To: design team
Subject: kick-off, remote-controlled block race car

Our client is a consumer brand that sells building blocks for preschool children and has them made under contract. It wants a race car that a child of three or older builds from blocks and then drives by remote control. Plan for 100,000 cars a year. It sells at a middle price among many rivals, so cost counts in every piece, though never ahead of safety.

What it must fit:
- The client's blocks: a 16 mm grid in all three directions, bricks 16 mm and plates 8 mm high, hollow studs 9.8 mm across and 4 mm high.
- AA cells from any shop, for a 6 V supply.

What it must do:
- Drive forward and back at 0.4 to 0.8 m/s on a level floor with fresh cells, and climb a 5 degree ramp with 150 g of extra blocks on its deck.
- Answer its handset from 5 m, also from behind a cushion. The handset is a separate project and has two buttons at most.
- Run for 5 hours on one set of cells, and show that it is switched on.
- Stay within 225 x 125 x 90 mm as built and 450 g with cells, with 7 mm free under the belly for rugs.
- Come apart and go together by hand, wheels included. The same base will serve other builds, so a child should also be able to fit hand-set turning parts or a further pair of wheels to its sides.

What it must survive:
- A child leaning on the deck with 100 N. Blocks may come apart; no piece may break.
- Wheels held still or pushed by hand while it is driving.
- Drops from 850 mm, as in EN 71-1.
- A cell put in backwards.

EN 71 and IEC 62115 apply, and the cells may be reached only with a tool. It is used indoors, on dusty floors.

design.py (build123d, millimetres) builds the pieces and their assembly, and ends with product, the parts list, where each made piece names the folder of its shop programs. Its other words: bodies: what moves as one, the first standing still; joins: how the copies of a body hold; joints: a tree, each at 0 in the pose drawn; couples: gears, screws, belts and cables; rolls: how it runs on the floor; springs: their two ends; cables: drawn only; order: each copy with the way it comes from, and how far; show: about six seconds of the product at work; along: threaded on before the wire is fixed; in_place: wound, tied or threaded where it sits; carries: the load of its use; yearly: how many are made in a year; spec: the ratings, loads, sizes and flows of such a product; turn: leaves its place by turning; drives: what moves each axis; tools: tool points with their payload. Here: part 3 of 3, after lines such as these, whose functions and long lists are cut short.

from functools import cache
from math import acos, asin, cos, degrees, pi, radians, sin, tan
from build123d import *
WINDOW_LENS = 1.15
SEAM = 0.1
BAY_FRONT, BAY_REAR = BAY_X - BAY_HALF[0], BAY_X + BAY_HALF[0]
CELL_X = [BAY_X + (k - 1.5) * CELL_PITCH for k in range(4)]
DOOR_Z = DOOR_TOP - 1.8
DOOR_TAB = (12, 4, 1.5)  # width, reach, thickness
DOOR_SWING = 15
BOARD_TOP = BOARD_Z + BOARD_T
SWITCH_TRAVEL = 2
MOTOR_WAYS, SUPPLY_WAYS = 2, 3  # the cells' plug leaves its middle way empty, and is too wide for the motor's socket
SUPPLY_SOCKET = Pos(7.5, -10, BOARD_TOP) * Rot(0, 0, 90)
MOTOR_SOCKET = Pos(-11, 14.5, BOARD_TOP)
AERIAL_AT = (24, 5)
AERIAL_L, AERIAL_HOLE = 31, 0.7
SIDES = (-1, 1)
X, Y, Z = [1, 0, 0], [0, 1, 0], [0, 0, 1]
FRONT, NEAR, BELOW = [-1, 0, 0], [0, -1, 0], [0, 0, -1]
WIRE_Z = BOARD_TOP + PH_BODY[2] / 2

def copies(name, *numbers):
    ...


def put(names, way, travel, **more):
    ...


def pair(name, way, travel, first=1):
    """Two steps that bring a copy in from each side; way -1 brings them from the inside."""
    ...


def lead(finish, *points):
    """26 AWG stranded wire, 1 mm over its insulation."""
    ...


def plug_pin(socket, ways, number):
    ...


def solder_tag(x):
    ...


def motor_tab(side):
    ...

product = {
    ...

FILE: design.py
    # Rails: 6 V from four AA cells, through red and black leads to J1 (three ways), a 0.5 A resettable fuse and Q1, which the slide switch turns on; 0.5 A at most.
    # A cell that is put in backwards meets the bay's shoulders and no contact; Q6 guards against crossed leads.
    # 3.3 V, 30 mA from U1 for the radio U2 (nRF24L01+), the controller U4 (ATtiny204) and the two lamps behind the windows.
    # Motor: driver U3 (DRV8847, with dead time, current limit and thermal cut-out), J2 (two ways), yellow and green leads. The switch cuts both rails.
    # Aerial: a quarter wave of wire on U2, free at its far end. The set's handset, a unit of its own, is left out.
    "cables": [
        lead("red plastic", (solder_tag(CELL_X[0]), Y), ((-6.5, -15, WIRE_Z - 1.5), Y), (plug_pin(SUPPLY_SOCKET, SUPPLY_WAYS, 1), X)),
        lead("black plastic", (solder_tag(CELL_X[3]), Y), ((30, -22.5, WIRE_Z), FRONT), ((0, -21, WIRE_Z), FRONT), ((-4.7, -16.3, WIRE_Z), Y), (plug_pin(SUPPLY_SOCKET, SUPPLY_WAYS, 3), X)),
        lead("yellow plastic", (plug_pin(MOTOR_SOCKET, MOTOR_WAYS, 2), Y), ((-16, 27.3, WIRE_Z - 0.5), FRONT), ((-26, 27.6, WIRE_Z - 3), FRONT), (motor_tab(1), NEAR)),
        lead("green plastic", (plug_pin(MOTOR_SOCKET, MOTOR_WAYS, 1), Y), ((-16, 28.8, WIRE_Z), FRONT), ((-39, 28.8, WIRE_Z - 3), FRONT), (motor_tab(-1), NEAR)),
        lead("white plastic", ((*AERIAL_AT, BOARD_TOP), Z), ((AERIAL_AT[0] + 4, AERIAL_AT[1], WIRE_Z + 0.6), X), ((AERIAL_AT[0] + AERIAL_L - 3, AERIAL_AT[1], WIRE_Z + 0.6), X)),
    ],
    "order": [
        {"group": "drive shaft", "steps": [{"put": ["Axle-1"]}, put(["Clutch dog-1"], NEAR, 28), put(["Output gear-1"], NEAR, 28)]},
        {"group": "motor", "steps": [{"put": ["Motor-1", "Motor shaft-1"]}]},
        {"group": "gearbox", "steps": [
            {"put": ["Gear case-1"]},
            put(["@motor"], Y, 30),
            put(["Pinion-1"], NEAR, 15),
            put(copies("Gear pin", 1, 2), NEAR, 15),
            put(["Compound gear-1"], NEAR, 15),
            put(["Compound gear-2"], NEAR, 15),
            put(["@drive shaft"], NEAR, 70),
            put(["Gear cover-1"], NEAR, 30),
            put(copies("Small screw", 3, 4), NEAR, 10),
            put(["Clutch spring-1"], NEAR, 24),
            *pair("Axle stub", 1, 18),
        ]},
        {"group": "receiver", "steps": [{"put": ["Board-1"]}, put(["Switch body-1", "Switch lever-1"], BELOW, 6), put(["Supply socket-1", "Socket-1"], Z, 6)]},
        *[{"group": f"wheel {n}", "steps": [{"put": [f"Rim-{n}"]}, put([f"Tyre-{n}"], [0, side, 0], 20)]} for n, side in zip((1, 2, 3, 4), 2 * SIDES)],
        {"group": "rear end", "steps": [{"put": ["Carrier-1"]}, put(["Rear axle-1"], NEAR, 80), *pair("Axle stub", 1, 18, 3)]},
        {"group": "nose", "steps": [{"put": ["Nose brick-1"]}, *[put([name], Z, 8) for name in copies("Tile", 1, 2)]]},
        {"put": ["Lower shell-1"]},
        put(["Door nut-1"], Z, 20),
        *[{"put": [f"Window-{n}"], "path": [[0, -side * (WINDOW_LENS + 0.02), 0], [0, 0, 16]]} for n, side in zip((1, 2), SIDES)],
        put([*copies("Cell link", 1, 2), "Middle link-1", "Plus terminal-1", "Cell terminal-1"], Z, 18),
        {"put": ["Ribbon-1"], "in_place": "threaded"},
        put(["Slider-1"], Z, 25),
        put(["@gearbox"], Z, 30),
        *pair("Foam pad", 1, 12),
        *pair("Free stub", 1, 12),
        put(["@receiver"], Z, 15),
        put(copies("Small screw", 1, 2), Z, 10),
        put(["Supply plug-1"], FRONT, 5.5),
        put(["Plug-1"], Y, 6),
        put(["Upper shell-1"], Z, 35),
        put(copies("Shell screw", 1, 2, 3, 4), BELOW, 30),
        *[put([f"Cell-{n}"], BELOW, 22) for n in (1, 2, 3, 4)],
        # Screw and washer are fitted to the door first and hang back in it while it swings shut
        put(["Retaining washer-1"], BELOW, 8),
        {"put": ["Door-1"], "turn": {"at": [BAY_REAR - SEAM, 0, DOOR_Z], "axis": NEAR, "angle": DOOR_SWING}, "path": [[-DOOR_TAB[1], 0, -DOOR_TAB[1] * tan(radians(DOOR_SWING))], [0, 0, -12]]},
        put(["Door screw-1"], BELOW, 12),
        put(["@rear end"], X, 8),
        *[put([name], Z, 14) for name in ("Floor plate-1", "Seat plate-1", "Engine brick-1")],
        put(copies("Rail", 1, 2), Z, 20),
        put(copies("Inverted slope", 1, 2), BELOW, 8),
        put(["Tail slope-1"], Z, 16),
        put(copies("Tail fin", 1, 2), Z, 8),
        put(["Short plate-1", *copies("Round plate", 1, 2)], Z, 12),
        put(["Windscreen-1"], Z, 16),
        put(["Roof-1"], Z, 16),
        *[put([name], Z, 8) for name in copies("Cylinder brick", 1, 2)],
        put(["@nose"], Z, 30),
        put(["Lamp plate-1"], FRONT, 22),
        put(["Lamp plate-2"], FRONT, 14),
        put(["Bumper-1"], FRONT, 8),
        *pair("Side fin", 1, 8),
        *[put([f"@wheel {n}"], [0, side, 0], 15) for n, side in zip((1, 2, 3, 4), 2 * SIDES)],
    ],
    "show": [
        {"move": {"switch": SWITCH_TRAVEL}, "seconds": 0.4},
        {"light": True, "seconds": 0.3},
        {"move": {"front axle": -720}, "seconds": 1.8},
        {"move": {"left station": 70, "right station": 70}, "seconds": 0.8},  # set by hand
        {"move": {"front axle": 0}, "seconds": 1.8},
        {"move": {"left station": 0, "right station": 0}, "seconds": 0.8},
    ],
    "carries": [{"on": ["Upper shell-1"], "newtons": 100}],  # a child leans on it
    "spec": {"grams": 350, "volts": 6, "run_hours": 5},
}
